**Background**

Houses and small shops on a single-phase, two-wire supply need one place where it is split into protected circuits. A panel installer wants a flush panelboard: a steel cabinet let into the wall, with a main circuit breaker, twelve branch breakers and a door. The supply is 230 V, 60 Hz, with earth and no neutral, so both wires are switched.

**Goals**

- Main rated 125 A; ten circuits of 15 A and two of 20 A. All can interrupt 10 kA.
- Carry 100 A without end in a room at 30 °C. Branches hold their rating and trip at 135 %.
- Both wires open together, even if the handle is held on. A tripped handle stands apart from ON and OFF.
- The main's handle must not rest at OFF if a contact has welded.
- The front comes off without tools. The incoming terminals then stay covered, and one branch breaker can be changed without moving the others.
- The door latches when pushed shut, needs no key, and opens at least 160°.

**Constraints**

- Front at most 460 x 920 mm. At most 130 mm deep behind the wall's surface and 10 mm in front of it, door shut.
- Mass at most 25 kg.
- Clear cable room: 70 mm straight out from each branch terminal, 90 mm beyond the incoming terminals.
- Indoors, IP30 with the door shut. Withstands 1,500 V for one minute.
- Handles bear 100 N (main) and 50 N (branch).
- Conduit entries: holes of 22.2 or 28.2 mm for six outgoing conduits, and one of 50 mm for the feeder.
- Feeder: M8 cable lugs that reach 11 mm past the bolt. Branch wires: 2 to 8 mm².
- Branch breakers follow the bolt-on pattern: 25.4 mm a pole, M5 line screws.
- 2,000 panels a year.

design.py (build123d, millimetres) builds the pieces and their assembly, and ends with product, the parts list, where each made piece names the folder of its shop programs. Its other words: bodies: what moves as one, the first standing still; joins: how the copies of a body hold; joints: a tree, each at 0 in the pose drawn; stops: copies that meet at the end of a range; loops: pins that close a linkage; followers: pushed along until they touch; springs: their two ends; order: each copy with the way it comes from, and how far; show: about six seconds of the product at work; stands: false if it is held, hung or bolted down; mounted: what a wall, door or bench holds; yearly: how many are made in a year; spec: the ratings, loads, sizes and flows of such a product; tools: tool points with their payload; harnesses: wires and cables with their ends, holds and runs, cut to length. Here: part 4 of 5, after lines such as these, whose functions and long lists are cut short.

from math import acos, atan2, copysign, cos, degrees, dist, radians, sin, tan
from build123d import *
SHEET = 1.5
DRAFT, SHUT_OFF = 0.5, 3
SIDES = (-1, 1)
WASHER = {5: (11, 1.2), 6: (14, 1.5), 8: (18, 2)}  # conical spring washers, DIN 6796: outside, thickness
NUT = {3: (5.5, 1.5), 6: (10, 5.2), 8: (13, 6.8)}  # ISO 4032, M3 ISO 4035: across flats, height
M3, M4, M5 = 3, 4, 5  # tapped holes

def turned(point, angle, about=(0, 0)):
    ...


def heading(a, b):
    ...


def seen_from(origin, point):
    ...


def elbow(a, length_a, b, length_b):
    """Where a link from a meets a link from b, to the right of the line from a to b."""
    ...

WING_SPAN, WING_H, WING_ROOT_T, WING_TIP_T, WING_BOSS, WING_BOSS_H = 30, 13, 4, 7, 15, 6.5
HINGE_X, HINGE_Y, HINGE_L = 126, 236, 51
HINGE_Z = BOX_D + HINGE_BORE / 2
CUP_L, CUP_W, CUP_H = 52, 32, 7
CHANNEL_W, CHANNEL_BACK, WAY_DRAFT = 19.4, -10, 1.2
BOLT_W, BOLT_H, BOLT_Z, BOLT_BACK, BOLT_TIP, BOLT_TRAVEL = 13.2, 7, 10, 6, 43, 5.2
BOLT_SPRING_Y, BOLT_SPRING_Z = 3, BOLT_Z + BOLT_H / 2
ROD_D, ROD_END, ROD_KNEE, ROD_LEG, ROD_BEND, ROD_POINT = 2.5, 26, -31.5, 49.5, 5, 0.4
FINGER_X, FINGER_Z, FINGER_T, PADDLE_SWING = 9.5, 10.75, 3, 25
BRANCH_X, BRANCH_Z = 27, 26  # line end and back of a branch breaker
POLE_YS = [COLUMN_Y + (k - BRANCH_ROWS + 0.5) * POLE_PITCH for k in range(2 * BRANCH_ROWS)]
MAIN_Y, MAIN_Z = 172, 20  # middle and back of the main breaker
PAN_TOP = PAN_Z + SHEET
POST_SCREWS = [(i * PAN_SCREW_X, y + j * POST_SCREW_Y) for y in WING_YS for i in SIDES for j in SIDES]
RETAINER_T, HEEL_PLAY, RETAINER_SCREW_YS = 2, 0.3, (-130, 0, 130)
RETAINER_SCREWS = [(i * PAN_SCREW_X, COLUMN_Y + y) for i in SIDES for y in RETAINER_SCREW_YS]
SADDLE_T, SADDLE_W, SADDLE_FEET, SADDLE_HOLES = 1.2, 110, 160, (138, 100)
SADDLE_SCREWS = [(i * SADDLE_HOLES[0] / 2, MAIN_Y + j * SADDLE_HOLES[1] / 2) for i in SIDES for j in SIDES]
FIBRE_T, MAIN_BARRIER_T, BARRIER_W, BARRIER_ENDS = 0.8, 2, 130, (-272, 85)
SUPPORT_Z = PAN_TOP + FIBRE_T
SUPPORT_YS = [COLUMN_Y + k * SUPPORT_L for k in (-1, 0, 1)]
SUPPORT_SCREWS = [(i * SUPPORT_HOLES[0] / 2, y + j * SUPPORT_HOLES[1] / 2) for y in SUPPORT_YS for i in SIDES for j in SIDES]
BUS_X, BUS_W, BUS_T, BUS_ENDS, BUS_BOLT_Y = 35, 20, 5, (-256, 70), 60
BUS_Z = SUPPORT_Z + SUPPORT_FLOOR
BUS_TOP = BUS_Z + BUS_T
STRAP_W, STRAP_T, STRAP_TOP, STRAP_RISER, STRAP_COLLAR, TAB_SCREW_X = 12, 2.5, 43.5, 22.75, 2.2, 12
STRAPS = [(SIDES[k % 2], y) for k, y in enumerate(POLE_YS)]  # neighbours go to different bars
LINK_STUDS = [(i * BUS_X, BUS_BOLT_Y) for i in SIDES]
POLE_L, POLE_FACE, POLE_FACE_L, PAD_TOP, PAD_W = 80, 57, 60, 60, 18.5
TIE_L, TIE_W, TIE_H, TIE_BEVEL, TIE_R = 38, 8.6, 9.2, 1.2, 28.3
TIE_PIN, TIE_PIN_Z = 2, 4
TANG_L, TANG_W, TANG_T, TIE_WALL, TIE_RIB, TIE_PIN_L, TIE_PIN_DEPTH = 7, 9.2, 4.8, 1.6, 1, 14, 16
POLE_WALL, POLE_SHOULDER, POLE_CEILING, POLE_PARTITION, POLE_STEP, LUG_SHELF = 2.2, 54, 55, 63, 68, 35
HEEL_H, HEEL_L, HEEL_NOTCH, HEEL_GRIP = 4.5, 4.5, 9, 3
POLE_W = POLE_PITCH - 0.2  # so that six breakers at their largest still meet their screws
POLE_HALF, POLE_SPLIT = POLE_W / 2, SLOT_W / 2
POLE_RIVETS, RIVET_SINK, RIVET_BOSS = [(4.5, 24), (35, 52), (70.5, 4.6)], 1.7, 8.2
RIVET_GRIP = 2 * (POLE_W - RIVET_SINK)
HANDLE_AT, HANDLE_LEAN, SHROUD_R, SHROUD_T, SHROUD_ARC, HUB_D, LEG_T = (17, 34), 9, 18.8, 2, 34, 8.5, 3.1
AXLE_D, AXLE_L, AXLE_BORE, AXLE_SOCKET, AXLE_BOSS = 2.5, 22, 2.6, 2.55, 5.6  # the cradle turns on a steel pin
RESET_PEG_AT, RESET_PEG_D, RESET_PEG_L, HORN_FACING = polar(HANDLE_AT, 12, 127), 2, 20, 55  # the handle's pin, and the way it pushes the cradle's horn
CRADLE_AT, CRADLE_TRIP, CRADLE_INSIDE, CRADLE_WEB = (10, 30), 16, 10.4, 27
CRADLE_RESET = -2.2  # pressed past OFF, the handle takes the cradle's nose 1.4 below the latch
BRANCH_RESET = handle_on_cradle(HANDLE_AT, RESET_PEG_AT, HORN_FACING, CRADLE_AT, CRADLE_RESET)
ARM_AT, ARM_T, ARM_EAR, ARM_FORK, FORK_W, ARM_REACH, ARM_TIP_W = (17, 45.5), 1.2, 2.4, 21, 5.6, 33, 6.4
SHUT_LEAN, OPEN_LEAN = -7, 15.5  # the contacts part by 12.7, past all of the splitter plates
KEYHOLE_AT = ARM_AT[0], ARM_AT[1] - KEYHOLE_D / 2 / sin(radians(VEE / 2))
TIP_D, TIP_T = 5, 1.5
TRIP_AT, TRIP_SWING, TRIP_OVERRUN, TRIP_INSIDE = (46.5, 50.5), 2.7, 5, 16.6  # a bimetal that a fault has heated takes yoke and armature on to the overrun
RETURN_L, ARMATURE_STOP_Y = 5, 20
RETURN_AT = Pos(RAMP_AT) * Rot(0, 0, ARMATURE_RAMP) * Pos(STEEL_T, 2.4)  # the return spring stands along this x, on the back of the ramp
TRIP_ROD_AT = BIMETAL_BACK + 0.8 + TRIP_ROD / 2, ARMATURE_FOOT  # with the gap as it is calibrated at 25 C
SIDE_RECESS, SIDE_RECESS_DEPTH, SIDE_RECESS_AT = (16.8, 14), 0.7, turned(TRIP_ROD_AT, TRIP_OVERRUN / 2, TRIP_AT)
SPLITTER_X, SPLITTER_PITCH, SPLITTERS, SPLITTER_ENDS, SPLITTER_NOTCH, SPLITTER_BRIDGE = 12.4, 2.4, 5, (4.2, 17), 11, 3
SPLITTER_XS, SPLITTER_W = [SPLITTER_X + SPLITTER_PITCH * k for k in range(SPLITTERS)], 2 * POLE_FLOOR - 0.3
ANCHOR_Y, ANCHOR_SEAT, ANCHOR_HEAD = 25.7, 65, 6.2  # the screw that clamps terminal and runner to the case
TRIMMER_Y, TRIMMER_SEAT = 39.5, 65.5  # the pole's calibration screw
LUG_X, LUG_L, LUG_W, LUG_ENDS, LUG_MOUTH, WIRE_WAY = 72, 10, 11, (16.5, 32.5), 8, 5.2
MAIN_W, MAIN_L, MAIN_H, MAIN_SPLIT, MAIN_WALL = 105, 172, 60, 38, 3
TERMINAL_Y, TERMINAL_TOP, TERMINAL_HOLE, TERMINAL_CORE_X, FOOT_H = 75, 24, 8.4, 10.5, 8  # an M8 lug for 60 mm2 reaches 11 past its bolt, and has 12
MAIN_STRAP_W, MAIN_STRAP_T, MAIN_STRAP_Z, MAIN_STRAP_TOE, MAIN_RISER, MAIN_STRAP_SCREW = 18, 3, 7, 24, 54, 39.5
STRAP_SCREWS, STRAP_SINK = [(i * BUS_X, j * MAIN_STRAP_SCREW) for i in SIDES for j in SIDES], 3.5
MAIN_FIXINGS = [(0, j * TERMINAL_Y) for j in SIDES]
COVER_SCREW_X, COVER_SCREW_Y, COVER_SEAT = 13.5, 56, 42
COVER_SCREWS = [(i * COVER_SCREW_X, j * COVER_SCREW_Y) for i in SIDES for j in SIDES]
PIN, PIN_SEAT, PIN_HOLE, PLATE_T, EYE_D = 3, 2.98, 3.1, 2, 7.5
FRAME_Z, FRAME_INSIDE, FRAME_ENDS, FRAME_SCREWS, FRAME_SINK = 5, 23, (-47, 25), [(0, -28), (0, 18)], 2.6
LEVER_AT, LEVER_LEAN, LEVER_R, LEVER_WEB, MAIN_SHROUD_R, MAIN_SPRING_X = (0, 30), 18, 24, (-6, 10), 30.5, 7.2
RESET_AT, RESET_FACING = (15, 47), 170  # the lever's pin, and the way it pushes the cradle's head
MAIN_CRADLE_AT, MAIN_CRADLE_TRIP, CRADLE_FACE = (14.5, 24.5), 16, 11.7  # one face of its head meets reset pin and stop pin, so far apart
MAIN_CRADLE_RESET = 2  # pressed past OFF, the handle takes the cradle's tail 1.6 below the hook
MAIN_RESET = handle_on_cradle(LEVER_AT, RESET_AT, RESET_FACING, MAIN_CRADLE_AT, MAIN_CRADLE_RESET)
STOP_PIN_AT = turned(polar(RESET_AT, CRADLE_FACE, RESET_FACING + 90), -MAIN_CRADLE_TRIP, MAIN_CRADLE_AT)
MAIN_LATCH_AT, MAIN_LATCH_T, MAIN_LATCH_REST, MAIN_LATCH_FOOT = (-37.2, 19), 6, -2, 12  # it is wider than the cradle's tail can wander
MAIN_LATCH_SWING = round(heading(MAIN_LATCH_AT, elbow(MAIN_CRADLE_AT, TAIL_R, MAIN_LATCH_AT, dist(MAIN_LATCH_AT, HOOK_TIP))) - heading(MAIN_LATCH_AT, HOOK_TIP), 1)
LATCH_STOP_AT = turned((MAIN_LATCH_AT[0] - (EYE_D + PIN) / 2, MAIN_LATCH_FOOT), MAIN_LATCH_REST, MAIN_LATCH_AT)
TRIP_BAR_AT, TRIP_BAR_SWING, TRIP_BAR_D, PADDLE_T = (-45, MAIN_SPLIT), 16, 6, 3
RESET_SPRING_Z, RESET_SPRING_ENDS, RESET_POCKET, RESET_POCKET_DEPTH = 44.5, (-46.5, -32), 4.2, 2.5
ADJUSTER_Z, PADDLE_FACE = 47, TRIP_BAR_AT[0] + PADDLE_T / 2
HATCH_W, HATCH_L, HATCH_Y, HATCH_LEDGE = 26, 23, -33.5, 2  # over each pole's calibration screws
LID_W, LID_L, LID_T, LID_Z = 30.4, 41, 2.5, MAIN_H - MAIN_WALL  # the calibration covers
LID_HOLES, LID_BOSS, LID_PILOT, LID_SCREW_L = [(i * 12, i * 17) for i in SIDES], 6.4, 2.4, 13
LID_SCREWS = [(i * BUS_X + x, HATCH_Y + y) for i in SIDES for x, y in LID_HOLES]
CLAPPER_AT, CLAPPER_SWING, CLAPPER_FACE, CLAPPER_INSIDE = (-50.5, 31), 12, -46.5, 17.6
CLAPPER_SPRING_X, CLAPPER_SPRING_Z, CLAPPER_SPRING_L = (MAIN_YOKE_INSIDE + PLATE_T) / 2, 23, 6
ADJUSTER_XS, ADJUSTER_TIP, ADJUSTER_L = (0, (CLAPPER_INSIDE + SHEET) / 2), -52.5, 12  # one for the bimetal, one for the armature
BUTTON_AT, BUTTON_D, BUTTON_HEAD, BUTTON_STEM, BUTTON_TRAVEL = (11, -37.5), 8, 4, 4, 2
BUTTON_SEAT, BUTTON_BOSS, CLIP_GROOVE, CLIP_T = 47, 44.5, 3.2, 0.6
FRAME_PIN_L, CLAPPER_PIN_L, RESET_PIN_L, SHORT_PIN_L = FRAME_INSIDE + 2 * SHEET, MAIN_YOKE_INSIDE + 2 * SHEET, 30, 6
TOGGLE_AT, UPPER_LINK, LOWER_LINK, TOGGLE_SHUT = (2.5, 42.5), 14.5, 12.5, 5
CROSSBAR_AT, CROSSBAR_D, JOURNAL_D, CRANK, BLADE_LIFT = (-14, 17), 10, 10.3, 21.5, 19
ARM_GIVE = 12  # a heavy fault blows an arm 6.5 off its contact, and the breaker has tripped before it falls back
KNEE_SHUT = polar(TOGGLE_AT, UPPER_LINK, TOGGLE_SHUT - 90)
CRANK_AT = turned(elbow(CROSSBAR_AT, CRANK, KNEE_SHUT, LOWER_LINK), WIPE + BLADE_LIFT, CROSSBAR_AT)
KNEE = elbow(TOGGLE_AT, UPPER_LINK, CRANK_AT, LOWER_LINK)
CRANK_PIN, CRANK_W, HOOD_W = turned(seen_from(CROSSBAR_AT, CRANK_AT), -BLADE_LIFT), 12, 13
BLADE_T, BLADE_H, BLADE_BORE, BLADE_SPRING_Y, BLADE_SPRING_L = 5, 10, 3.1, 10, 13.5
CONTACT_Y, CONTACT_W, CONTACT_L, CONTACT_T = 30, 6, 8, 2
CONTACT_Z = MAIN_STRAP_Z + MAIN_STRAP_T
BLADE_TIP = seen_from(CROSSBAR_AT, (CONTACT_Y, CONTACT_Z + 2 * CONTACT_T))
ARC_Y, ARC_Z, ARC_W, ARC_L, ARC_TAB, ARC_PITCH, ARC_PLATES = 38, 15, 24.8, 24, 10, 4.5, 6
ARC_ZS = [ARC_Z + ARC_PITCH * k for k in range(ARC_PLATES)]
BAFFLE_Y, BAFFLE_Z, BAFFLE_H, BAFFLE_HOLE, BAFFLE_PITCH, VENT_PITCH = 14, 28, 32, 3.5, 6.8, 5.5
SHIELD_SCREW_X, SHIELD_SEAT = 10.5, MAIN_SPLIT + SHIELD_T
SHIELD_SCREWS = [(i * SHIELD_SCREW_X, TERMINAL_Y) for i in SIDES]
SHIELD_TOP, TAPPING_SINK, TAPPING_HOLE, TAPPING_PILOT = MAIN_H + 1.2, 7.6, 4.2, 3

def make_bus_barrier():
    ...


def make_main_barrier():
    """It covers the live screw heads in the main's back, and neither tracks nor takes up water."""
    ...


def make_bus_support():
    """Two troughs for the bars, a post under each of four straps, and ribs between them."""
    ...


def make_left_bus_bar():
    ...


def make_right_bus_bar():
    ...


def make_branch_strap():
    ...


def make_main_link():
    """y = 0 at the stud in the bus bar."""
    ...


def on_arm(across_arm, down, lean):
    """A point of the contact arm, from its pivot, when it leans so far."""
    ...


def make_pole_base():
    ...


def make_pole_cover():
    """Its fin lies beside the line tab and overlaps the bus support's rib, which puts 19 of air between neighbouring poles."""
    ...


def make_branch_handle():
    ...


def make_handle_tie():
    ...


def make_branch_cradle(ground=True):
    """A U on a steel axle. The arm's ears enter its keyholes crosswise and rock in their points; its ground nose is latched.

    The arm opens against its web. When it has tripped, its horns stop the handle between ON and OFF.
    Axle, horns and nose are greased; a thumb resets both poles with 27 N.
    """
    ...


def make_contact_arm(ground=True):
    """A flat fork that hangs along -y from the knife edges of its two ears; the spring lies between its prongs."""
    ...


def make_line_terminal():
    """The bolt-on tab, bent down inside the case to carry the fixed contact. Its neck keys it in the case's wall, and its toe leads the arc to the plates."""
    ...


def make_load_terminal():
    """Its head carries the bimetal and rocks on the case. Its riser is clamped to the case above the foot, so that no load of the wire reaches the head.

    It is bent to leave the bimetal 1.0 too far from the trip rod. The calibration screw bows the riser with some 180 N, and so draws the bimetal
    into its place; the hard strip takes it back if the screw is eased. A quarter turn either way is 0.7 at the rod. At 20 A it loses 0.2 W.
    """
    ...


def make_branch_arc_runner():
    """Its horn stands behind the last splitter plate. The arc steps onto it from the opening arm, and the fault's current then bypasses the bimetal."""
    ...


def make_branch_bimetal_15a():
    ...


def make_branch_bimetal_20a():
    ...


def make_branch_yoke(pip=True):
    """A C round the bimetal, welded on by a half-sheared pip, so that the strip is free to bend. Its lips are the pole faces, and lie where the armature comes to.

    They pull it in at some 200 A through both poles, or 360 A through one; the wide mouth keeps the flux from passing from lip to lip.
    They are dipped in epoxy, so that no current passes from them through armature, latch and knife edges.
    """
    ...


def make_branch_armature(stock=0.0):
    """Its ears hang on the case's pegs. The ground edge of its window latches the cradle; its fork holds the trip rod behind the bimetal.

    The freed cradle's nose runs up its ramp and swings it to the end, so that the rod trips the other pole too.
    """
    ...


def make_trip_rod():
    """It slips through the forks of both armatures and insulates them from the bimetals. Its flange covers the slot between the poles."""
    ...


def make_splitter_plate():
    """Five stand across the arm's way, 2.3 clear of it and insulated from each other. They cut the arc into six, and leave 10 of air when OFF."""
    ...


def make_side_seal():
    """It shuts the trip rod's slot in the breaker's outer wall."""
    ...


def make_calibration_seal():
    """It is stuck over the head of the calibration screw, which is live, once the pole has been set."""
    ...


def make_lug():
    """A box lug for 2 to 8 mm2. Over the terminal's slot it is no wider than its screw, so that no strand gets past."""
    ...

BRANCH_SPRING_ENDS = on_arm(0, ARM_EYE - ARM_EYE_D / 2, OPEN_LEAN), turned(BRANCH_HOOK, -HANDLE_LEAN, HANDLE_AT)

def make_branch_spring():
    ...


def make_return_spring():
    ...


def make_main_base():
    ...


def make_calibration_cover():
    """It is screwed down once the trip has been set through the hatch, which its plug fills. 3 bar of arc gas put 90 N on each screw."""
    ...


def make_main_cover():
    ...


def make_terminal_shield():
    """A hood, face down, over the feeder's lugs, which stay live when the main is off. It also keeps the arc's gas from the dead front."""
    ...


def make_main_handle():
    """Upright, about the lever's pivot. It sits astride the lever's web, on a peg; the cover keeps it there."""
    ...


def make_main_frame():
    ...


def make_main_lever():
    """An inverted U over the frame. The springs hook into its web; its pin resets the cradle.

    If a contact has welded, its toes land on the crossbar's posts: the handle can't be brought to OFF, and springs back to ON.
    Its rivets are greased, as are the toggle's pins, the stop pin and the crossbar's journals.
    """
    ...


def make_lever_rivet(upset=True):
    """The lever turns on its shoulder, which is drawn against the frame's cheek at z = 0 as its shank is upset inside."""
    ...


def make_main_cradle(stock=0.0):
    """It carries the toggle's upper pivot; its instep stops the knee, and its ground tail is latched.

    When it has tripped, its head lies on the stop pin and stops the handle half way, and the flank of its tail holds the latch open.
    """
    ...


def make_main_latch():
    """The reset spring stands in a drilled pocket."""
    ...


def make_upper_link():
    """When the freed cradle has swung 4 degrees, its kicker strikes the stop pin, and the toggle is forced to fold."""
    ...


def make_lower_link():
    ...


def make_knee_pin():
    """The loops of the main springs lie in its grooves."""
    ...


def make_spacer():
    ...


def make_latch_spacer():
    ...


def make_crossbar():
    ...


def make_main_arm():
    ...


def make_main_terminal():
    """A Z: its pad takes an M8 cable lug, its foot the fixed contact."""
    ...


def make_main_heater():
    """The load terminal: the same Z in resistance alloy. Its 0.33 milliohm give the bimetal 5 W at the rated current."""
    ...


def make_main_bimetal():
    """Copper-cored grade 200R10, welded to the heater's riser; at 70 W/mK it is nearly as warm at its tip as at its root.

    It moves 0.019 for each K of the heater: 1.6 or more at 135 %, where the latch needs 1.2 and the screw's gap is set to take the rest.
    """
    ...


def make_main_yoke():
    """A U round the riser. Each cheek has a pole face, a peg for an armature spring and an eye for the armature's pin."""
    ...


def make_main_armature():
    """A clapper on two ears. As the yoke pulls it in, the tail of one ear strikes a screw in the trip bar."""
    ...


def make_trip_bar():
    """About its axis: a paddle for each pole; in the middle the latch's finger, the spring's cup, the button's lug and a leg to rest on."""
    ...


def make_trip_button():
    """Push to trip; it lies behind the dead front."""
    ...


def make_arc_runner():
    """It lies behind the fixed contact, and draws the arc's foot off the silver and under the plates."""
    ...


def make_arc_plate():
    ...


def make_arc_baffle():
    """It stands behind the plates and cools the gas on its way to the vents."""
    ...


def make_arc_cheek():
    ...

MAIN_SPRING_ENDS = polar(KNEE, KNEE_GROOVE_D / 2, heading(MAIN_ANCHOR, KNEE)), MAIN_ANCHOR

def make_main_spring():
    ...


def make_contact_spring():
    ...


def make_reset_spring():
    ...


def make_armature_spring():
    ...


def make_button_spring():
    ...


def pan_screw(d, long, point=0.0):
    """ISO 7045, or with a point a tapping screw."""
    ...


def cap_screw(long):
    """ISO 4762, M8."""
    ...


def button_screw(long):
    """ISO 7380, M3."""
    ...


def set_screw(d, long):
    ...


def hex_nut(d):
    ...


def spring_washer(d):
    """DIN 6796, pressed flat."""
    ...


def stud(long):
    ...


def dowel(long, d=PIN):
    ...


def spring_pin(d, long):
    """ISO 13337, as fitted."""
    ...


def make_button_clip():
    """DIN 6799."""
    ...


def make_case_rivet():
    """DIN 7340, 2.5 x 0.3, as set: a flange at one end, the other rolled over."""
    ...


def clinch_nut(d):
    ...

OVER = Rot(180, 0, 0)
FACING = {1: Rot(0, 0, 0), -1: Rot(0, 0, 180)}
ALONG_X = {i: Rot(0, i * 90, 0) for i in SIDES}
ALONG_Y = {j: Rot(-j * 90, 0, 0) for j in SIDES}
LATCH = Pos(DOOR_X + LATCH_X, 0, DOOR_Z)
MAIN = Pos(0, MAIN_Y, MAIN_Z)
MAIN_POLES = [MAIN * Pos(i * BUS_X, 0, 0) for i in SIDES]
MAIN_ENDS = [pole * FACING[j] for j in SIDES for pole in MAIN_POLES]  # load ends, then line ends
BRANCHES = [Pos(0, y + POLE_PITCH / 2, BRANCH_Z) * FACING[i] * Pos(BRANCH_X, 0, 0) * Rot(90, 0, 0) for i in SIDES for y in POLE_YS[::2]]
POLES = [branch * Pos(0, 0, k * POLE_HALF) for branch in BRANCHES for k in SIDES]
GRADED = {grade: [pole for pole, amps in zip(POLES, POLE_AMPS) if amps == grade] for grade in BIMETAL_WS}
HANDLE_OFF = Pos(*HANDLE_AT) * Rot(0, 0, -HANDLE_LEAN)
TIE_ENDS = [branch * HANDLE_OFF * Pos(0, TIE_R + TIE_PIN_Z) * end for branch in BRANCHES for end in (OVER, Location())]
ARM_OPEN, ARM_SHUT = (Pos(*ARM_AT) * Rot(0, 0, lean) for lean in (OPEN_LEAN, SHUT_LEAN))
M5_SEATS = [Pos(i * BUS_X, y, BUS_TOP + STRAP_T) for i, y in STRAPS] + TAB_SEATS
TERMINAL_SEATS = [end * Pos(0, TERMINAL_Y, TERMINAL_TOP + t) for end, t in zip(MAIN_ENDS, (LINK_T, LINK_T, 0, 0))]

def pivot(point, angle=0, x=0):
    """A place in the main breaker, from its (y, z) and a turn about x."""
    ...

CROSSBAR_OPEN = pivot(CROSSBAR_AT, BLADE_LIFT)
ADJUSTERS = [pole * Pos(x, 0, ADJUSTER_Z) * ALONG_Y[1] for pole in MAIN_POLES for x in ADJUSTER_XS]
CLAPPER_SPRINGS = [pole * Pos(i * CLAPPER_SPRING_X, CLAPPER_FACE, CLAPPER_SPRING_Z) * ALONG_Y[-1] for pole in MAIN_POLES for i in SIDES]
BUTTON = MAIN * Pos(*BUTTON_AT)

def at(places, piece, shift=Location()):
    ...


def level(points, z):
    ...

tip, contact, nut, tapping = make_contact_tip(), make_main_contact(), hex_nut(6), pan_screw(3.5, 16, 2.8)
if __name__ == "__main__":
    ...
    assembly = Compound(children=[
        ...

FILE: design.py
        Pos(0, MAIN_Y, MAIN_Z - MAIN_BARRIER_T) * make_main_barrier(),  # Main barrier-1
        Pos(0, 0, PAN_TOP) * make_bus_barrier(),  # Bus barrier-1
        *at([Pos(0, y, SUPPORT_Z) for y in SUPPORT_YS], make_bus_support()),  # Bus support
        *at(level(POST_SCREWS, BRANCH_Z + SHEET) + level(RETAINER_SCREWS, BRANCH_Z + RETAINER_T) + level(SADDLE_SCREWS, PAN_TOP + SADDLE_T)
            + level(SUPPORT_SCREWS, BUS_Z), pan_screw(4, 8)),  # Pan screw
        Pos(-BUS_X, 0, BUS_Z) * make_left_bus_bar(),  # Left bus bar-1
        Pos(BUS_X, 0, BUS_Z) * make_right_bus_bar(),  # Right bus bar-1
        *at([Pos(0, y, BUS_TOP) * FACING[i] for i, y in STRAPS], make_branch_strap()),  # Branch strap
        *at([Pos(0, y, STRAP_TOP) for y in POLE_YS], tapping),  # Strap screw
        *at(M5_SEATS, spring_washer(5)),  # Bus washer
        *at(M5_SEATS, pan_screw(5, 10), Pos(0, 0, WASHER[5][1])),  # Bus screw
        *at(level(LINK_STUDS, BUS_TOP), make_main_link()),  # Main link
        *at(TERMINAL_SEATS, spring_washer(8)),  # Terminal washer
        *at(level(LINK_STUDS, BUS_Z), stud(20)),  # Link stud
        *at(TERMINAL_SEATS, cap_screw(16), Pos(0, 0, WASHER[8][1])),  # Terminal bolt
        *at([MAIN * place for place in level(MAIN_FIXINGS, FOOT_H)], pan_screw(4, 16)),  # Main fixing screw

        MAIN * make_main_base(),  # Main base-1
        MAIN * make_main_cover(),  # Main cover-1
        *at(MAIN_POLES, make_calibration_cover(), Pos(0, HATCH_Y, LID_Z)),  # Calibration cover
        *at([MAIN * place for place in level(LID_SCREWS, LID_Z + LID_T)], pan_screw(2.9, LID_SCREW_L, 2.3)),  # Calibration cover screw
        *at([MAIN * place for place in level(COVER_SCREWS, COVER_SEAT)], tapping),  # Cover screw
        MAIN * Pos(0, 0, SHIELD_TOP) * Rot(0, 180, 0) * make_terminal_shield(),  # Terminal shield-1
        *at([MAIN * place for place in level(SHIELD_SCREWS, SHIELD_SEAT)], tapping),  # Shield screw
        *at(MAIN_POLES, make_main_terminal()),  # Main terminal
        *at(MAIN_POLES, make_main_heater(), FACING[-1]),  # Main heater
        *at(MAIN_ENDS, hex_nut(8), Pos(0, TERMINAL_Y, TERMINAL_TOP - MAIN_STRAP_T - NUT[8][1])),  # Terminal nut
        *at(MAIN_ENDS, pan_screw(4, 8), Pos(0, MAIN_STRAP_SCREW, STRAP_SINK) * OVER),  # Terminal fixing screw
        *at(MAIN_POLES, contact, Pos(0, CONTACT_Y, CONTACT_Z)),  # Main fixed contact
        *at(MAIN_POLES, contact, CROSSBAR_OPEN * pivot(BLADE_TIP, 180)),  # Main moving contact
        *at(MAIN_POLES, make_main_arm(), CROSSBAR_OPEN),  # Main arm
        *at(MAIN_POLES, make_contact_spring(), CROSSBAR_OPEN * Pos(0, BLADE_SPRING_Y, BLADE_H / 2)),  # Contact spring
        MAIN * CROSSBAR_OPEN * make_crossbar(),  # Crossbar-1
        *at([pole * pivot(CROSSBAR_AT) for pole in MAIN_POLES] + [MAIN * pivot(CRANK_AT)], spring_pin(PIN, CRANK_W), Pos(CRANK_W / 2, 0) * ALONG_X[1] * Rot(0, 0, 90)),  # Crossbar pin
        MAIN * make_main_frame(),  # Main frame-1
        *at([MAIN * place for place in level(FRAME_SCREWS, FRAME_SINK)], pan_screw(3, 6), OVER),  # Frame screw
        *at([MAIN * place for place in level(FRAME_SCREWS, FRAME_Z + SHEET)], clinch_nut(M3)),  # Frame nut
        MAIN * make_main_cradle(),  # Main cradle-1
        MAIN * make_main_latch(),  # Main latch-1
        *at([MAIN * pivot(p, x=-FRAME_PIN_L / 2) for p in (MAIN_CRADLE_AT, MAIN_LATCH_AT)], dowel(FRAME_PIN_L), ALONG_X[1]),  # Frame pin
        *at([MAIN * pivot(p, x=-FRAME_PIN_L / 2) for p in (STOP_PIN_AT, LATCH_STOP_AT)], dowel(FRAME_PIN_L), ALONG_X[1]),  # Stop pin
        *at([MAIN * pivot(MAIN_CRADLE_AT, x=i * FRAME_INSIDE / 2) * ALONG_X[-i] for i in SIDES], make_spacer()),  # Spacer
        *at([MAIN * pivot(MAIN_LATCH_AT, x=i * FRAME_INSIDE / 2) * ALONG_X[-i] for i in SIDES], make_latch_spacer()),  # Latch spacer
        *at([MAIN * pivot(TOGGLE_AT, heading(TOGGLE_AT, KNEE), i * (PLATE_T + 0.1)) for i in SIDES], make_upper_link()),  # Upper link
        MAIN * pivot(KNEE, heading(KNEE, CRANK_AT)) * make_lower_link(),  # Lower link-1
        MAIN * pivot(KNEE) * ALONG_X[1] * make_knee_pin(),  # Knee pin-1
        MAIN * pivot(TOGGLE_AT, x=-SHORT_PIN_L / 2) * ALONG_X[1] * dowel(SHORT_PIN_L),  # Toggle pin-1
        MAIN * pivot(LEVER_AT, LEVER_LEAN) * make_main_lever(),  # Main lever-1
        MAIN * pivot(LEVER_AT, LEVER_LEAN) * make_main_handle(),  # Main handle-1
        *at([MAIN * pivot(LEVER_AT, x=i * FRAME_PIN_L / 2) * ALONG_X[-i] for i in SIDES], make_lever_rivet()),  # Lever rivet
        MAIN * pivot(RESET_AT, x=-RESET_PIN_L / 2) * ALONG_X[1] * dowel(RESET_PIN_L),  # Reset pin-1
        *at([MAIN * pivot(MAIN_SPRING_ENDS[0], heading(*MAIN_SPRING_ENDS) - 90, i * MAIN_SPRING_X) for i in SIDES], make_main_spring()),  # Main spring
        MAIN * pivot(TRIP_BAR_AT) * make_trip_bar(),  # Trip bar-1
        MAIN * Pos(0, RESET_SPRING_ENDS[1], RESET_SPRING_Z) * ALONG_Y[-1] * make_reset_spring(),  # Reset spring-1
        *at(MAIN_POLES, make_main_bimetal()),  # Main bimetal
        *at(MAIN_POLES, make_main_yoke()),  # Main yoke
        *at(MAIN_POLES, make_main_armature()),  # Main armature
        *at(MAIN_POLES, dowel(CLAPPER_PIN_L), pivot(CLAPPER_AT, x=-CLAPPER_PIN_L / 2) * ALONG_X[1]),  # Armature pin
        *at(CLAPPER_SPRINGS, make_armature_spring()),  # Armature spring
        *at(ADJUSTERS, set_screw(3, ADJUSTER_L), Pos(0, 0, ADJUSTER_TIP + ADJUSTER_L)),  # Calibration screw
        *at(ADJUSTERS, hex_nut(3), Pos(0, 0, TRIP_BAR_AT[0]) * OVER * Rot(0, 0, 30)),  # Calibration nut
        *at(ADJUSTERS, hex_nut(3), Pos(0, 0, PADDLE_FACE)),  # Calibration lock nut
        BUTTON * make_trip_button(),  # Trip button-1
        BUTTON * Pos(0, 0, BUTTON_SEAT) * make_button_spring(),  # Button spring-1
        BUTTON * Pos(0, 0, BUTTON_BOSS - CLIP_T) * make_button_clip(),  # Button clip-1
        *at(MAIN_POLES, make_arc_runner(), Pos(0, 0, CONTACT_Z)),  # Arc runner
        *at(MAIN_POLES, make_arc_baffle(), Pos(0, ARC_Y + BAFFLE_Y, BAFFLE_Z)),  # Arc baffle
        *at([pole * Pos(0, ARC_Y, z) for pole in MAIN_POLES for z in ARC_ZS], make_arc_plate()),  # Arc plate
        *at([pole * Pos(i * (ARC_W + SHEET) / 2, ARC_Y) for pole in MAIN_POLES for i in SIDES], make_arc_cheek()),  # Arc cheek

        *at(POLES, make_pole_base()),  # Pole base
        *at(POLES, make_pole_cover()),  # Pole cover
        *at([branch * Pos(*place, RIVET_GRIP / 2) for branch in BRANCHES for place in POLE_RIVETS], make_case_rivet()),  # Case rivet
        *at(POLES, make_branch_handle(), HANDLE_OFF),  # Branch handle
        *at(BRANCHES, make_handle_tie(), HANDLE_OFF * Pos(0, TIE_R) * ALONG_Y[1] * Rot(0, 0, 90)),  # Handle tie
        *at(TIE_ENDS, spring_pin(TIE_PIN, TIE_PIN_L), Pos(0, 0, TIE_L / 2 - 0.3)),  # Tie pin
        *at(POLES, spring_pin(RESET_PEG_D, RESET_PEG_L), Pos(*RESET_PEG_AT, RESET_PEG_L / 2) * FACING[-1]),  # Handle pin
        *at(POLES, make_branch_cradle()),  # Branch cradle
        *at(POLES, dowel(AXLE_L, AXLE_D), Pos(*CRADLE_AT, -AXLE_L / 2)),  # Cradle axle
        *at(POLES, make_contact_arm(), ARM_OPEN * ALONG_X[1]),  # Contact arm
        *at(POLES, tip, ARM_OPEN * Pos(-ARM_T / 2, -ARM_REACH) * ALONG_X[-1]),  # Moving contact
        *at(POLES, tip, ARM_SHUT * Pos(-ARM_T / 2 - 2 * TIP_T, -ARM_REACH) * ALONG_X[1]),  # Fixed contact
        *at(POLES, make_branch_spring(), Pos(*BRANCH_SPRING_ENDS[0]) * Rot(0, 0, heading(*BRANCH_SPRING_ENDS)) * ALONG_X[1]),  # Branch spring
        *at(POLES, make_line_terminal()),  # Line terminal
        *at([pole * Pos(x, 0) for pole in POLES for x in SPLITTER_XS], make_splitter_plate(), ALONG_X[1]),  # Splitter plate
        *at(POLES, make_load_terminal()),  # Load terminal
        *at(POLES, make_branch_arc_runner()),  # Branch arc runner
        *at(POLES, button_screw(6), Pos(ANCHOR_SEAT, ANCHOR_Y) * ALONG_X[1]),  # Anchor screw
        *at(POLES, pan_screw(3, 6), Pos(TRIMMER_SEAT, TRIMMER_Y) * ALONG_X[1]),  # Branch calibration screw
        *at(POLES, make_calibration_seal(), Pos(POLE_STEP, 0, POLE_SPLIT) * Rot(0, 90 + DRAFT, 0)),  # Calibration seal
        *at(GRADED[15], make_branch_bimetal_15a()),  # Branch bimetal 15A
        *at(GRADED[20], make_branch_bimetal_20a()),  # Branch bimetal 20A
        *at(POLES, make_branch_yoke()),  # Branch yoke
        *at(POLES, make_branch_armature()),  # Branch armature
        *at(POLES, make_return_spring(), RETURN_AT * Pos(RETURN_L, 0) * ALONG_X[-1]),  # Return spring
        *at(BRANCHES, make_trip_rod(), Pos(*TRIP_ROD_AT)),  # Trip rod
        *at([branch * Pos(*SIDE_RECESS_AT) * end for branch in BRANCHES for end in (OVER, Location())], make_side_seal(), Pos(0, 0, POLE_W - SIDE_RECESS_DEPTH)),  # Side seal
        *at(POLES, make_lug()),  # Lug
        *at(POLES, set_screw(5, 10), Pos(LUG_X, LUG_ENDS[1] + 2) * ALONG_Y[1]),  # Lug screw
    ])


# ---------------------------------------------------------------- what the product is made of

def names(piece, first, last=None):
    """Copies 1 to first, or first to last."""
    return [f"{piece}-{k}" for k in (range(first, last + 1) if last else range(1, first + 1))]


def chute_plates(k):
    return names("Arc plate", ARC_PLATES * (k - 1) + 1, ARC_PLATES * k)


def spot(place, *point):
    return [round(v, 3) for v in (place * Pos(*point)).position]


def way(place, *vector):
    return [round(v, 4) for v in (place * Pos(*vector)).position - place.position]


def made(material, finish, *pieces):
    return {name: {"folder": name.lower().replace(" ", "_"), "material": material, "finish": finish} for name in pieces}


def conical_washer(d, grams):
    return {"bought": f"conical spring washer M{d}, DIN 6796", "material": "zinc steel", "finish": "zinc steel", "grams": grams}


def light_pin(d, long, grams):
    """It grips a thermoset without splitting it."""
    return {"bought": f"slotted spring pin ISO 13337 {d} x {long}, light duty", "material": "spring steel", "finish": "blackened steel", "grams": grams}


def hard_pin(long, grams):
    return {"bought": f"hardened dowel pin {PIN} m6 x {long:g}, steel, ISO 8734", "material": "hardened steel", "finish": "steel", "grams": grams}


PIECES = {
    **made("galvanised steel DX51D", "zinc steel", "Box", "End wall", "Mounting pan", "Front bracket", "Main bracket", "Branch yoke"),
    **made("steel DC01", "#e2dfd8 paint", "Trim", "Hinge frame", "Strike frame", "End frame", "Dead front", "Door", "Trim leaf", "Door leaf"),
    **made("mild steel S235", "#e2dfd8 paint", "Hinge pin"),
    **made("card", "#e6e4f0 paper", "Directory"),
    **made("zinc", "chrome", "Latch body", "Latch bolt", "Latch paddle"),
    **made("mild steel S235", "zinc steel", "Latch rod", "Main latch"),
    "Lever rivet": {"folder": "lever_rivet", "material": "mild steel S235", "finish": "zinc steel", "set": True},
    **made("brass C360", "brass", "Earth bar", "Spacer", "Latch spacer"),
    **made("vulcanised fibre", "#8a3b2a fibre", "Bus barrier", "Arc baffle", "Calibration seal", "Side seal"),
    **made("GPO-3 laminate", "#9a3328 plastic", "Arc cheek", "Main barrier"),
    **made("pultruded GRP", "#9a3328 plastic", "Retainer"),
    **made("PA6 V0", "red plastic", "Trip button"),
    **made("PC V0", "dark grey plastic", "Terminal shield"),
    **made("steel C45", "blackened steel", "Knee pin"),
    **made("steel C45", "zinc steel", "Upper link"),
    **made("PBT-GF30 V0", "dark grey plastic", "Bus support"),
    **made("copper ETP", "tin", "Left bus bar", "Right bus bar", "Branch strap", "Main link"),
    **made("copper ETP", "silver", "Main terminal", "Main arm", "Line terminal"),
    **made("phosphor bronze", "silver", "Load terminal"),  # hard rolled
    **made("copper CuCr1Zr", "copper", "Contact arm"),  # its ears stay hard when the contact is brazed on
    **made("manganin copper alloy", "silver", "Main heater"),
    **made("BMC", "#bfc1bf plastic", "Main cover", "Calibration cover"),
    **made("BMC", "#1c1c1e plastic", "Main base", "Main handle", "Crossbar", "Trip bar", "Branch handle"),
    **made("bakelite", "#18181a plastic", "Pole base", "Pole cover"),
    **made("PA6 V0", "#2e2e32 plastic", "Handle tie"),
    **made("steel DC01", "zinc steel", "Main frame", "Main lever", "Main cradle", "Lower link",
           "Main armature", "Arc plate", "Branch cradle", "Branch armature", "Splitter plate", "Branch arc runner"),
    **made("steel DC01", "nickel", "Main yoke", "Arc runner"),
    **made("bimetal strip steel", "stainless steel", "Main bimetal", "Branch bimetal 15A", "Branch bimetal 20A"),  # grades 200R10, P675R and P350R
    **made("PPS-GF40", "#5a4632 plastic", "Trip rod"),
    **made("aluminium 6061-T6", "tin", "Lug"),
    **{name: {"folder": folder, "material": "silver contact AgSnO2", "finish": "silver"} for name, folder in (
        ("Fixed contact", "contact_tip"), ("Moving contact", "contact_tip"), ("Main fixed contact", "main_contact"), ("Main moving contact", "main_contact"))},
    **made("spring steel", "steel", "Bolt spring", "Main spring", "Contact spring", "Reset spring", "Armature spring", "Button spring",
           "Branch spring", "Return spring"),

    **{name: {"bought": size} for name, size in {
        "Box stud": "STUD M6x25", "Short stud": "STUD M6x12", "Levelling nut": "ISO4032 M6", "Stud nut": "ISO4032 M6", "Clinch nut": "CLINCH M4",
        "Earth terminal screw": "ISO4026 M5x10", "Lug screw": "ISO4026 M5x10", "Calibration screw": "ISO4026 M3x12",
        "Calibration nut": "ISO4035 M3", "Calibration lock nut": "ISO4035 M3",
        "Pan screw": "ISO7045 M4x8", "Bus screw": "ISO7045 M5x10", "Main fixing screw": "ISO7045 M4x16",
        "Terminal fixing screw": "ISO7045 M4x8", "Frame screw": "ISO7045 M3x6", "Branch calibration screw": "ISO7045 M3x6",
        "Anchor screw": "ISO7380 M3x6",  # these four have a patch of thread lock
        "Strap screw": "TAPPING 3.5x16", "Cover screw": "TAPPING 3.5x16", "Shield screw": "TAPPING 3.5x16", "Calibration cover screw": "TAPPING 2.9x13",
        "Link stud": "STUD M6x20", "Terminal bolt": "ISO4762 M8x16", "Terminal nut": "ISO4032 M8",
        "Armature pin": "ISO2338 3x24", "Toggle pin": "ISO2338 3x6", "Cradle axle": "ISO2338 2.5x22", "Frame nut": "CLINCH M3", "Button clip": "DIN6799 3.2"}.items()},
    "Case rivet": {"bought": f"tubular rivet 2.5 x 0.3 x 49, DIN 7340, steel, grips {RIVET_GRIP:g}", "material": "zinc steel", "finish": "zinc steel",
                   "grams": 0.8, "set": True},
    "Tie pin": light_pin(TIE_PIN, TIE_PIN_L, 0.12), "Handle pin": light_pin(RESET_PEG_D, RESET_PEG_L, 0.17), "Crossbar pin": light_pin(PIN, CRANK_W, 0.23),
    "Frame pin": hard_pin(FRAME_PIN_L, 1.4), "Stop pin": hard_pin(FRAME_PIN_L, 1.4), "Reset pin": hard_pin(RESET_PIN_L, 1.7),
    "Trim screw": {"bought": "ISO7045 M4x8", "finish": "brass"},
    "Bus washer": conical_washer(5, 0.7), "Stud washer": conical_washer(6, 1.4), "Terminal washer": conical_washer(8, 3.1),
    "Wing nut": {"bought": "wing nut M6, cold-formed, span 30, steel", "material": "mild steel", "finish": "zinc steel", "grams": 10,
                 "threads": [{"male": False, "d": 6, "pitch": 1, "from": [0, 0, 0], "to": [0, 0, WING_BOSS_H]}]},
}

# Each branch breaker: its number, place and the numbers of its two poles
NUMBERED = [(n, place, (2 * n - 1, 2 * n)) for n, place in enumerate(BRANCHES, 1)]
EACH_POLE = [(n, k, POLES[k - 1]) for n, _, pair in NUMBERED for k in pair]
BIMETALS = dict(enumerate((copy for grade, poles in GRADED.items() for copy in names(f"Branch bimetal {grade}A", len(poles))), 1))

BODIES = {
    "cabinet": ["Box-1"],
    "door": ["Door-1", "Directory-1", *names("Door leaf", 2), *names("Hinge pin", 2), "Latch body-1", "Latch rod-1"],
    "paddle": ["Latch paddle-1"],
    "bolt": ["Latch bolt-1", *names("Bolt spring", 2)],
    "main handle": ["Main lever-1", "Main handle-1", "Reset pin-1"],
    "main cradle": ["Main cradle-1"],
    "main toggle": [*names("Upper link", 2), "Toggle pin-1", "Knee pin-1"],
    "lower link": ["Lower link-1"],
    "crossbar": ["Crossbar-1", *names("Crossbar pin", 3), *names("Contact spring", 2)],
    **{f"main arm {k}": [f"Main arm-{k}", f"Main moving contact-{k}"] for k in (1, 2)},
    "main latch": ["Main latch-1"],
    "trip bar": ["Trip bar-1", *names("Calibration screw", 4), *names("Calibration nut", 4), *names("Calibration lock nut", 4)],
    **{f"main armature {k}": [f"Main armature-{k}"] for k in (1, 2)},
    "trip button": ["Trip button-1", "Button clip-1"],
    **{f"handle {n}": [f"Handle tie-{n}", *names("Branch handle", *pair), *names("Tie pin", *pair), *names("Handle pin", *pair)] for n, _, pair in NUMBERED},
    **{f"trip {k}": [f"Branch armature-{k}", *[f"Trip rod-{n}"] * (k % 2)] for n, k, _ in EACH_POLE},
    **{f"cradle {k}": [f"Branch cradle-{k}"] for _, k, _ in EACH_POLE},
    **{f"contact {k}": [f"Contact arm-{k}", f"Moving contact-{k}"] for _, k, _ in EACH_POLE},
}

# Sheet is spot welded. The hinge leaves are plug welded, through holes that are drawn open
# The bimetals are spot welded too, between tungsten-faced electrodes: a braze would anneal them.
# Each "solder" is a silver braze, made between electrodes and not in a furnace
# The tabs of arc plates and baffles are also peened over in the cheeks
JOINS = [
    *[[wall, "Box-1", "weld"] for wall in names("End wall", 2)],
    *[[pin, "Box-1", "press"] for pin in names("Box stud", 6)],
    *[[f"Short stud-{k}", holder, "press"] for k, holder in enumerate([*names("Front bracket", 4), "Mounting pan-1", "Box-1", "Dead front-1"], 1)],
    *[[piece, "Trim-1", "weld"] for piece in ["Hinge frame-1", "Strike frame-1", *names("End frame", 2), *names("Trim leaf", 2)]],
    *[[piece, "Dead front-1", "press"] for piece in names("Clinch nut", 4)],
    *[[piece, "Main bracket-1", "press"] for piece in names("Clinch nut", 5, 6)],
    ["Link stud-1", "Left bus bar-1", "press"],
    ["Link stud-2", "Right bus bar-1", "press"],
    ["Directory-1", "Door-1", "glue"],
    ["Latch rod-1", "Latch body-1", "press"],
    ["Reset pin-1", "Main lever-1", "press"],
    ["Button clip-1", "Trip button-1", "snap"],
    *[[pin, "Main frame-1", "press"] for pin in [*names("Frame pin", 2), *names("Frame nut", 2), *names("Stop pin", 2)]],
    *[[rivet_, "Main frame-1", "stake"] for rivet_ in names("Lever rivet", 2)],
    *[[pin, "Crossbar-1", "press"] for pin in names("Crossbar pin", 3)],
    *[join for k in (1, 2) for join in (
        [f"Door leaf-{k}", "Door-1", "weld"], [f"Hinge pin-{k}", f"Door leaf-{k}", "crimp"],
        ["Toggle pin-1", f"Upper link-{k}", "press"], ["Knee pin-1", f"Upper link-{k}", "press"],
        [f"Main moving contact-{k}", f"Main arm-{k}", "solder"], [f"Main fixed contact-{k}", f"Main terminal-{k}", "solder"],
        [f"Main bimetal-{k}", f"Main heater-{k}", "weld"], [f"Main yoke-{k}", f"Main heater-{k}", "solder"],
        [f"Arc runner-{k}", f"Main terminal-{k}", "solder"], [f"Armature pin-{k}", f"Main yoke-{k}", "press"],
        *[[plate, cheek, "press"] for plate in [*chute_plates(k), f"Arc baffle-{k}"] for cheek in names("Arc cheek", 2 * k - 1, 2 * k)])],
    *[join for n, k, _ in EACH_POLE for join in (
        [f"Fixed contact-{k}", f"Line terminal-{k}", "solder"], [f"Moving contact-{k}", f"Contact arm-{k}", "solder"],
        [BIMETALS[k], f"Load terminal-{k}", "weld"], [f"Branch yoke-{k}", BIMETALS[k], "weld"],
        [f"Handle pin-{k}", f"Branch handle-{k}", "press"], [f"Calibration seal-{k}", f"Pole base-{k}", "glue"],
        [f"Side seal-{k}", f"Pole base-{k}" if k % 2 else f"Pole cover-{k}", "glue"],
        [f"Tie pin-{k}", f"Handle tie-{n}", "press"], [f"Tie pin-{k}", f"Branch handle-{k}", "press"])],
    *[[rivet_, case, "stake"] for n, _, (first, second) in NUMBERED for rivet_ in names("Case rivet", 3 * n - 2, 3 * n)
      for case in (f"Pole base-{first}", f"Pole cover-{second}")],
]


# ---------------------------------------------------------------- how it moves

def hinge(name, on, point, axis, span, **more):
    return {"name": name, "type": "hinge", "on": on, "moves": name, "at": point, "axis": axis, **({"range": span} if span else {}), **more}


def slide(name, on, point, axis, travel):
    return {"name": name, "type": "slide", "on": on, "moves": name, "at": point, "axis": axis, "range": [0, travel]}


def main_hinge(name, on, point, span=None, x=0, **more):
    return hinge(name, on, spot(MAIN, x, *point), [1, 0, 0], span, **more)


def pole_hinge(name, on, place, point, span, **more):
    return hinge(name, on, spot(place, *point), way(place, 0, 0, 1), span, **more)


def stop(joint, value, *between):
    return {"joint": joint, "at": value, "between": list(between)}


def spring(copy, body, start, other, end):
    return {"copy": copy, "from": [body, start], "to": [other, end]}


def main_open(swing):
    """Cradle and toggle with the contacts open and the cradle swung so far."""
    top = turned(TOGGLE_AT, swing, MAIN_CRADLE_AT)
    knee = elbow(top, UPPER_LINK, CRANK_AT, LOWER_LINK)
    toggle = round(heading(top, knee) - heading(TOGGLE_AT, KNEE) - swing, 2)
    return {"main cradle": swing, "main toggle": max(toggle, 0)}  # in the reset's overtravel the toggle folds 2 degrees further


MAIN_ON, TOGGLE_SWING = -2 * LEVER_LEAN, round(heading(TOGGLE_AT, KNEE_SHUT) - heading(TOGGLE_AT, KNEE), 2)
BRANCH_ON, ARM_SWING = 2 * HANDLE_LEAN, SHUT_LEAN - OPEN_LEAN

# A handle reaches its contacts through the over-centre springs alone, so they snap over after it, and can trip while it is held.
# A handle doesn't wait for its cradles: it pushes them to their reset place as it goes past OFF
JOINTS = [
    hinge("door", "cabinet", [HINGE_X, 0, HINGE_Z], [0, -1, 0], [0, 180], after={"paddle": PADDLE_SWING}, holds_by="hand"),  # it also slams shut
    hinge("paddle", "door", spot(LATCH, 0, 0, ROD_D / 2), [0, -1, 0], [0, PADDLE_SWING]),
    slide("bolt", "door", spot(LATCH, CUP_L / 2, 0, BOLT_SPRING_Z), [-1, 0, 0], BOLT_TRAVEL),
    main_hinge("main handle", "cabinet", LEVER_AT, [MAIN_ON, MAIN_RESET], after=main_open(MAIN_CRADLE_RESET)),
    main_hinge("trip bar", "cabinet", TRIP_BAR_AT, [-TRIP_BAR_SWING, 0]),
    *[main_hinge(f"main armature {k}", "cabinet", CLAPPER_AT, [-CLAPPER_SWING, 0], i * BUS_X, after={"trip button": BUTTON_TRAVEL})
      for k, i in enumerate(SIDES, 1)],
    slide("trip button", "cabinet", spot(BUTTON, 0, 0, BUTTON_SEAT), [0, 0, -1], BUTTON_TRAVEL),
    main_hinge("main latch", "cabinet", MAIN_LATCH_AT, [MAIN_LATCH_REST, MAIN_LATCH_SWING],
               after={"trip button": BUTTON_TRAVEL, **main_open(MAIN_CRADLE_RESET)}),
    main_hinge("main cradle", "cabinet", MAIN_CRADLE_AT, [-MAIN_CRADLE_TRIP, MAIN_CRADLE_RESET],
               after={"main handle": MAIN_ON, "trip button": BUTTON_TRAVEL, "main latch": MAIN_LATCH_SWING, "crossbar": 0}),
    main_hinge("main toggle", "main cradle", TOGGLE_AT, [0, TOGGLE_SWING], after={"main handle": MAIN_ON, "main cradle": 0}),
    main_hinge("lower link", "main toggle", KNEE),
    main_hinge("crossbar", "cabinet", CROSSBAR_AT),
    *[main_hinge(f"main arm {k}", "crossbar", CROSSBAR_AT, [0, ARM_GIVE], i * BUS_X) for k, i in enumerate(SIDES, 1)],
    *[pole_hinge(f"handle {n}", "cabinet", place, HANDLE_AT, [BRANCH_RESET, BRANCH_ON], after={f"cradle {k}": CRADLE_RESET for k in pair})
      for n, place, pair in NUMBERED],
    *[joint for n, k, place in EACH_POLE for joint in (
        pole_hinge(f"trip {k}", "cabinet", place, TRIP_AT, [0, TRIP_SWING] if k % 2 else None),  # the rod takes the second pole along
        pole_hinge(f"cradle {k}", "cabinet", place, CRADLE_AT, [CRADLE_RESET, CRADLE_TRIP], after={f"handle {n}": BRANCH_ON, f"trip {2 * n - 1}": TRIP_SWING}),
        pole_hinge(f"contact {k}", f"cradle {k}", place, ARM_AT, [ARM_SWING, 0], after={f"handle {n}": BRANCH_ON}))],
]

STOPS = [
    stop("door", 0, "Door-1", "Trim-1"), stop("door", 180, "Door-1", "Strike frame-1"),
    stop("paddle", 0, "Latch paddle-1", "Latch body-1"), stop("paddle", PADDLE_SWING, "Latch paddle-1", "Latch body-1"),
    stop("bolt", 0, "Latch bolt-1", "Latch paddle-1"), stop("bolt", BOLT_TRAVEL, "Latch bolt-1", "Latch body-1"),
    stop("main handle", MAIN_RESET, "Main handle-1", "Main cover-1"), stop("main handle", MAIN_ON, "Main handle-1", "Main cover-1"),
    stop("trip bar", 0, "Trip bar-1", "Main base-1"),
    stop("trip button", 0, "Button clip-1", "Main cover-1"), stop("trip button", BUTTON_TRAVEL, "Trip button-1", "Main cover-1"),
    *[stop(f"main armature {k}", value, f"Main armature-{k}", met) for k in (1, 2) for value, met in ((0, "Main base-1"), (-CLAPPER_SWING, f"Main yoke-{k}"))],
    stop("main latch", MAIN_LATCH_REST, "Main latch-1", "Stop pin-2"), stop("main latch", MAIN_LATCH_SWING, "Main latch-1", "Trip bar-1"),
    stop("main cradle", -MAIN_CRADLE_TRIP, "Main cradle-1", "Stop pin-1"),
    stop("main toggle", 0, "Main arm-1", "Main cover-1"), stop("main toggle", TOGGLE_SWING, "Lower link-1", "Main cradle-1"),
    *[stop(f"main arm {k}", 0, f"Main arm-{k}", "Crossbar-1") for k in (1, 2)],
    *[stop(f"handle {n}", value, f"Branch handle-{k}", f"Pole base-{k}") for n, _, (k, _) in NUMBERED for value in (BRANCH_RESET, BRANCH_ON)],
    *[stop(f"trip {k}", value, f"Branch armature-{k}", f"{met}-{k}") for _, _, (k, _) in NUMBERED for value, met in ((0, "Pole base"), (TRIP_SWING, "Branch yoke"))],
    *[end for _, k, _ in EACH_POLE for end in (
        stop(f"cradle {k}", CRADLE_TRIP, f"Branch cradle-{k}", f"Pole base-{k}"),
        stop(f"contact {k}", 0, f"Contact arm-{k}", f"Branch cradle-{k}"), stop(f"contact {k}", ARM_SWING, f"Moving contact-{k}", f"Fixed contact-{k}"))],
]

SPRINGS = [
    *[coil_ for k, i in enumerate(SIDES, 1) for coil_ in (
        spring(f"Bolt spring-{k}", "door", spot(LATCH, CHANNEL_BACK, i * BOLT_SPRING_Y, BOLT_SPRING_Z),
               "bolt", spot(LATCH, BOLT_BACK, i * BOLT_SPRING_Y, BOLT_SPRING_Z)),
        spring(f"Main spring-{k}", "main toggle", spot(MAIN, i * MAIN_SPRING_X, *MAIN_SPRING_ENDS[0]),
               "main handle", spot(MAIN, i * MAIN_SPRING_X, *MAIN_SPRING_ENDS[1])),
        spring(f"Contact spring-{k}", f"main arm {k}", spot(MAIN * CROSSBAR_OPEN, i * BUS_X, BLADE_SPRING_Y, BLADE_H / 2),
               "crossbar", spot(MAIN * CROSSBAR_OPEN, i * BUS_X, BLADE_SPRING_Y, BLADE_H / 2 + BLADE_SPRING_L)))],
    spring("Reset spring-1", "main latch", spot(MAIN, 0, RESET_SPRING_ENDS[1], RESET_SPRING_Z), "trip bar", spot(MAIN, 0, RESET_SPRING_ENDS[0], RESET_SPRING_Z)),
    *[spring(f"Armature spring-{k}", "cabinet", spot(place, 0, 0, CLAPPER_SPRING_L), f"main armature {(k + 1) // 2}", spot(place, 0, 0, 0))
      for k, place in enumerate(CLAPPER_SPRINGS, 1)],
    spring("Button spring-1", "cabinet", spot(BUTTON, 0, 0, BUTTON_SEAT), "trip button", spot(BUTTON, 0, 0, MAIN_H - BUTTON_HEAD)),
    *[coil_ for n, k, place in EACH_POLE for coil_ in (
        spring(f"Branch spring-{k}", f"contact {k}", spot(place, *BRANCH_SPRING_ENDS[0]), f"handle {n}", spot(place, *BRANCH_SPRING_ENDS[1])),
        spring(f"Return spring-{k}", "cabinet", spot(place * RETURN_AT, RETURN_L, 0), f"trip {k}", spot(place * RETURN_AT, 0, 0)))],
]


# ---------------------------------------------------------------- order of assembly

def put(copies, source=(0, 0, 1), travel=40):
    return {"put": [copies] if isinstance(copies, str) else copies, "from": list(source), "travel": travel}


def group(name, first, *steps):
    return {"group": name, "steps": [{"put": [first]}, *steps]}


def pole_steps(k):
    """Arm, pigtail and bimetal are welded into one unit on the bench; then the base of pole k is filled from its open side, one thing at a time.

    The armature hangs astride the bimetal, and goes in with it. The rocker holds together by its spring, and follows on the slack of the pigtail:
    its cradle slides down the axle, and its handle is drawn out by the grip and set on its peg, which bears the spring alone with 27 MPa.
    """
    place, ear = POLES[k - 1], on_arm(0, ARM_EAR / 2 + 0.1, OPEN_LEAN)
    side, line, load, front = way(place, 0, 0, 1), way(place, -1, 0, 0), way(place, 1, 0, 0), way(place, 0, 1, 0)
    return [
        group(f"line {k}", f"Line terminal-{k}", put(f"Fixed contact-{k}", load)),
        group(f"blade {k}", f"Contact arm-{k}", put(f"Moving contact-{k}", line)),
        group(f"load {k}", BIMETALS[k], put(f"Branch yoke-{k}", way(place, 0, -1, 0)), put(f"Load terminal-{k}", load), put(f"Branch arc runner-{k}", side),
              put([f"Anchor screw-{k}", f"Branch calibration screw-{k}"], load), put(f"Lug-{k}", load)),
        group(f"rocker {k}", f"Branch cradle-{k}",
              {"put": [f"@blade {k}"], "turn": {"at": spot(place, *ear), "axis": side, "angle": -90 - OPEN_LEAN},
               "path": [way(place, *seen_from(ear, KEYHOLE_AT), 0), way(place, 9, 0, 0), way(place, 0, 20, 0)]},
              put(f"Branch spring-{k}", front), put(f"Branch handle-{k}", front), put(f"Handle pin-{k}", side)),
        put(f"Cradle axle-{k}", side), put(f"@line {k}", side), put(names("Splitter plate", SPLITTERS * (k - 1) + 1, SPLITTERS * k), side),
        put([f"@load {k}", f"Branch armature-{k}"], side),  # a key then tightens the anchor screw through the lug's mouth
        put(f"Lug screw-{k}", front), put(f"@rocker {k}", side, 25), put(f"Return spring-{k}", side), put(f"Pole cover-{k}", side),
    ]


def branch_steps(n, place, pair):
    """Builds breaker n, hooks its heel under the retainer and swings it down onto the straps."""
    side = way(place, 0, 0, 1)
    return [
        group(f"branch {n}", f"Pole base-{pair[0]}", *pole_steps(pair[0]), put(f"Trip rod-{n}", side),
              group(f"pole {pair[1]}", f"Pole base-{pair[1]}", *pole_steps(pair[1])), put(f"@pole {pair[1]}", side),
              put(names("Case rivet", 3 * n - 2, 3 * n), side, 60), put(f"Handle tie-{n}", way(place * HANDLE_OFF, 0, 1, 0)),
              *[put([f"Tie pin-{k}", f"Side seal-{k}"], way(TIE_ENDS[k - 1], 0, 0, 1)) for k in pair],
              put(names("Calibration seal", *pair), way(place, 1, 0, 0))),
        {"put": [f"@branch {n}"], "turn": {"at": spot(place, POLE_L - HEEL_GRIP, HEEL_H + HEEL_PLAY), "axis": side, "angle": -25},
         "path": [way(place, -6, 2, 0), [0, 0, 120]]},
    ]


LEFT, RIGHT, BELOW, LOAD_END, LINE_END = (-1, 0, 0), (1, 0, 0), (0, 0, -1), (0, -1, 0), (0, 1, 0)
UNDER_HOOD, OVER_GRIP = way(CROSSBAR_OPEN, 0, 0, -1), way(pivot(LEVER_AT, LEVER_LEAN), 0, 0, 1)

MECHANISM = group(
    "mechanism", "Crossbar-1",
    group("toggle", "Upper link-1", put(["Toggle pin-1", "Knee pin-1"], RIGHT), put(["Main cradle-1", "Lower link-1"], RIGHT), put("Upper link-2", RIGHT)),
    put("@toggle"), {"put": ["Crossbar pin-3"], "path": [[13, 0, 0], [0, 60, 0]]},
    group("frame", "Main frame-1", put(names("Frame nut", 2))),
    put("@frame", BELOW), put("Main latch-1", LOAD_END), put(names("Spacer", 2) + names("Latch spacer", 2)), put(names("Frame pin", 2) + names("Stop pin", 2), RIGHT, 80),
    put(names("Main spring", 2)), put("Main lever-1"), put("Lever rivet-1", LEFT, 10), put("Lever rivet-2", RIGHT, 10), put("Reset pin-1", RIGHT, 80),
    put("Main handle-1", OVER_GRIP), put(names("Contact spring", 2), UNDER_HOOD),
    *[step for k, outside in ((1, LEFT), (2, RIGHT)) for step in (put(f"@arm {k}", UNDER_HOOD), put(f"Crossbar pin-{k}", outside))])
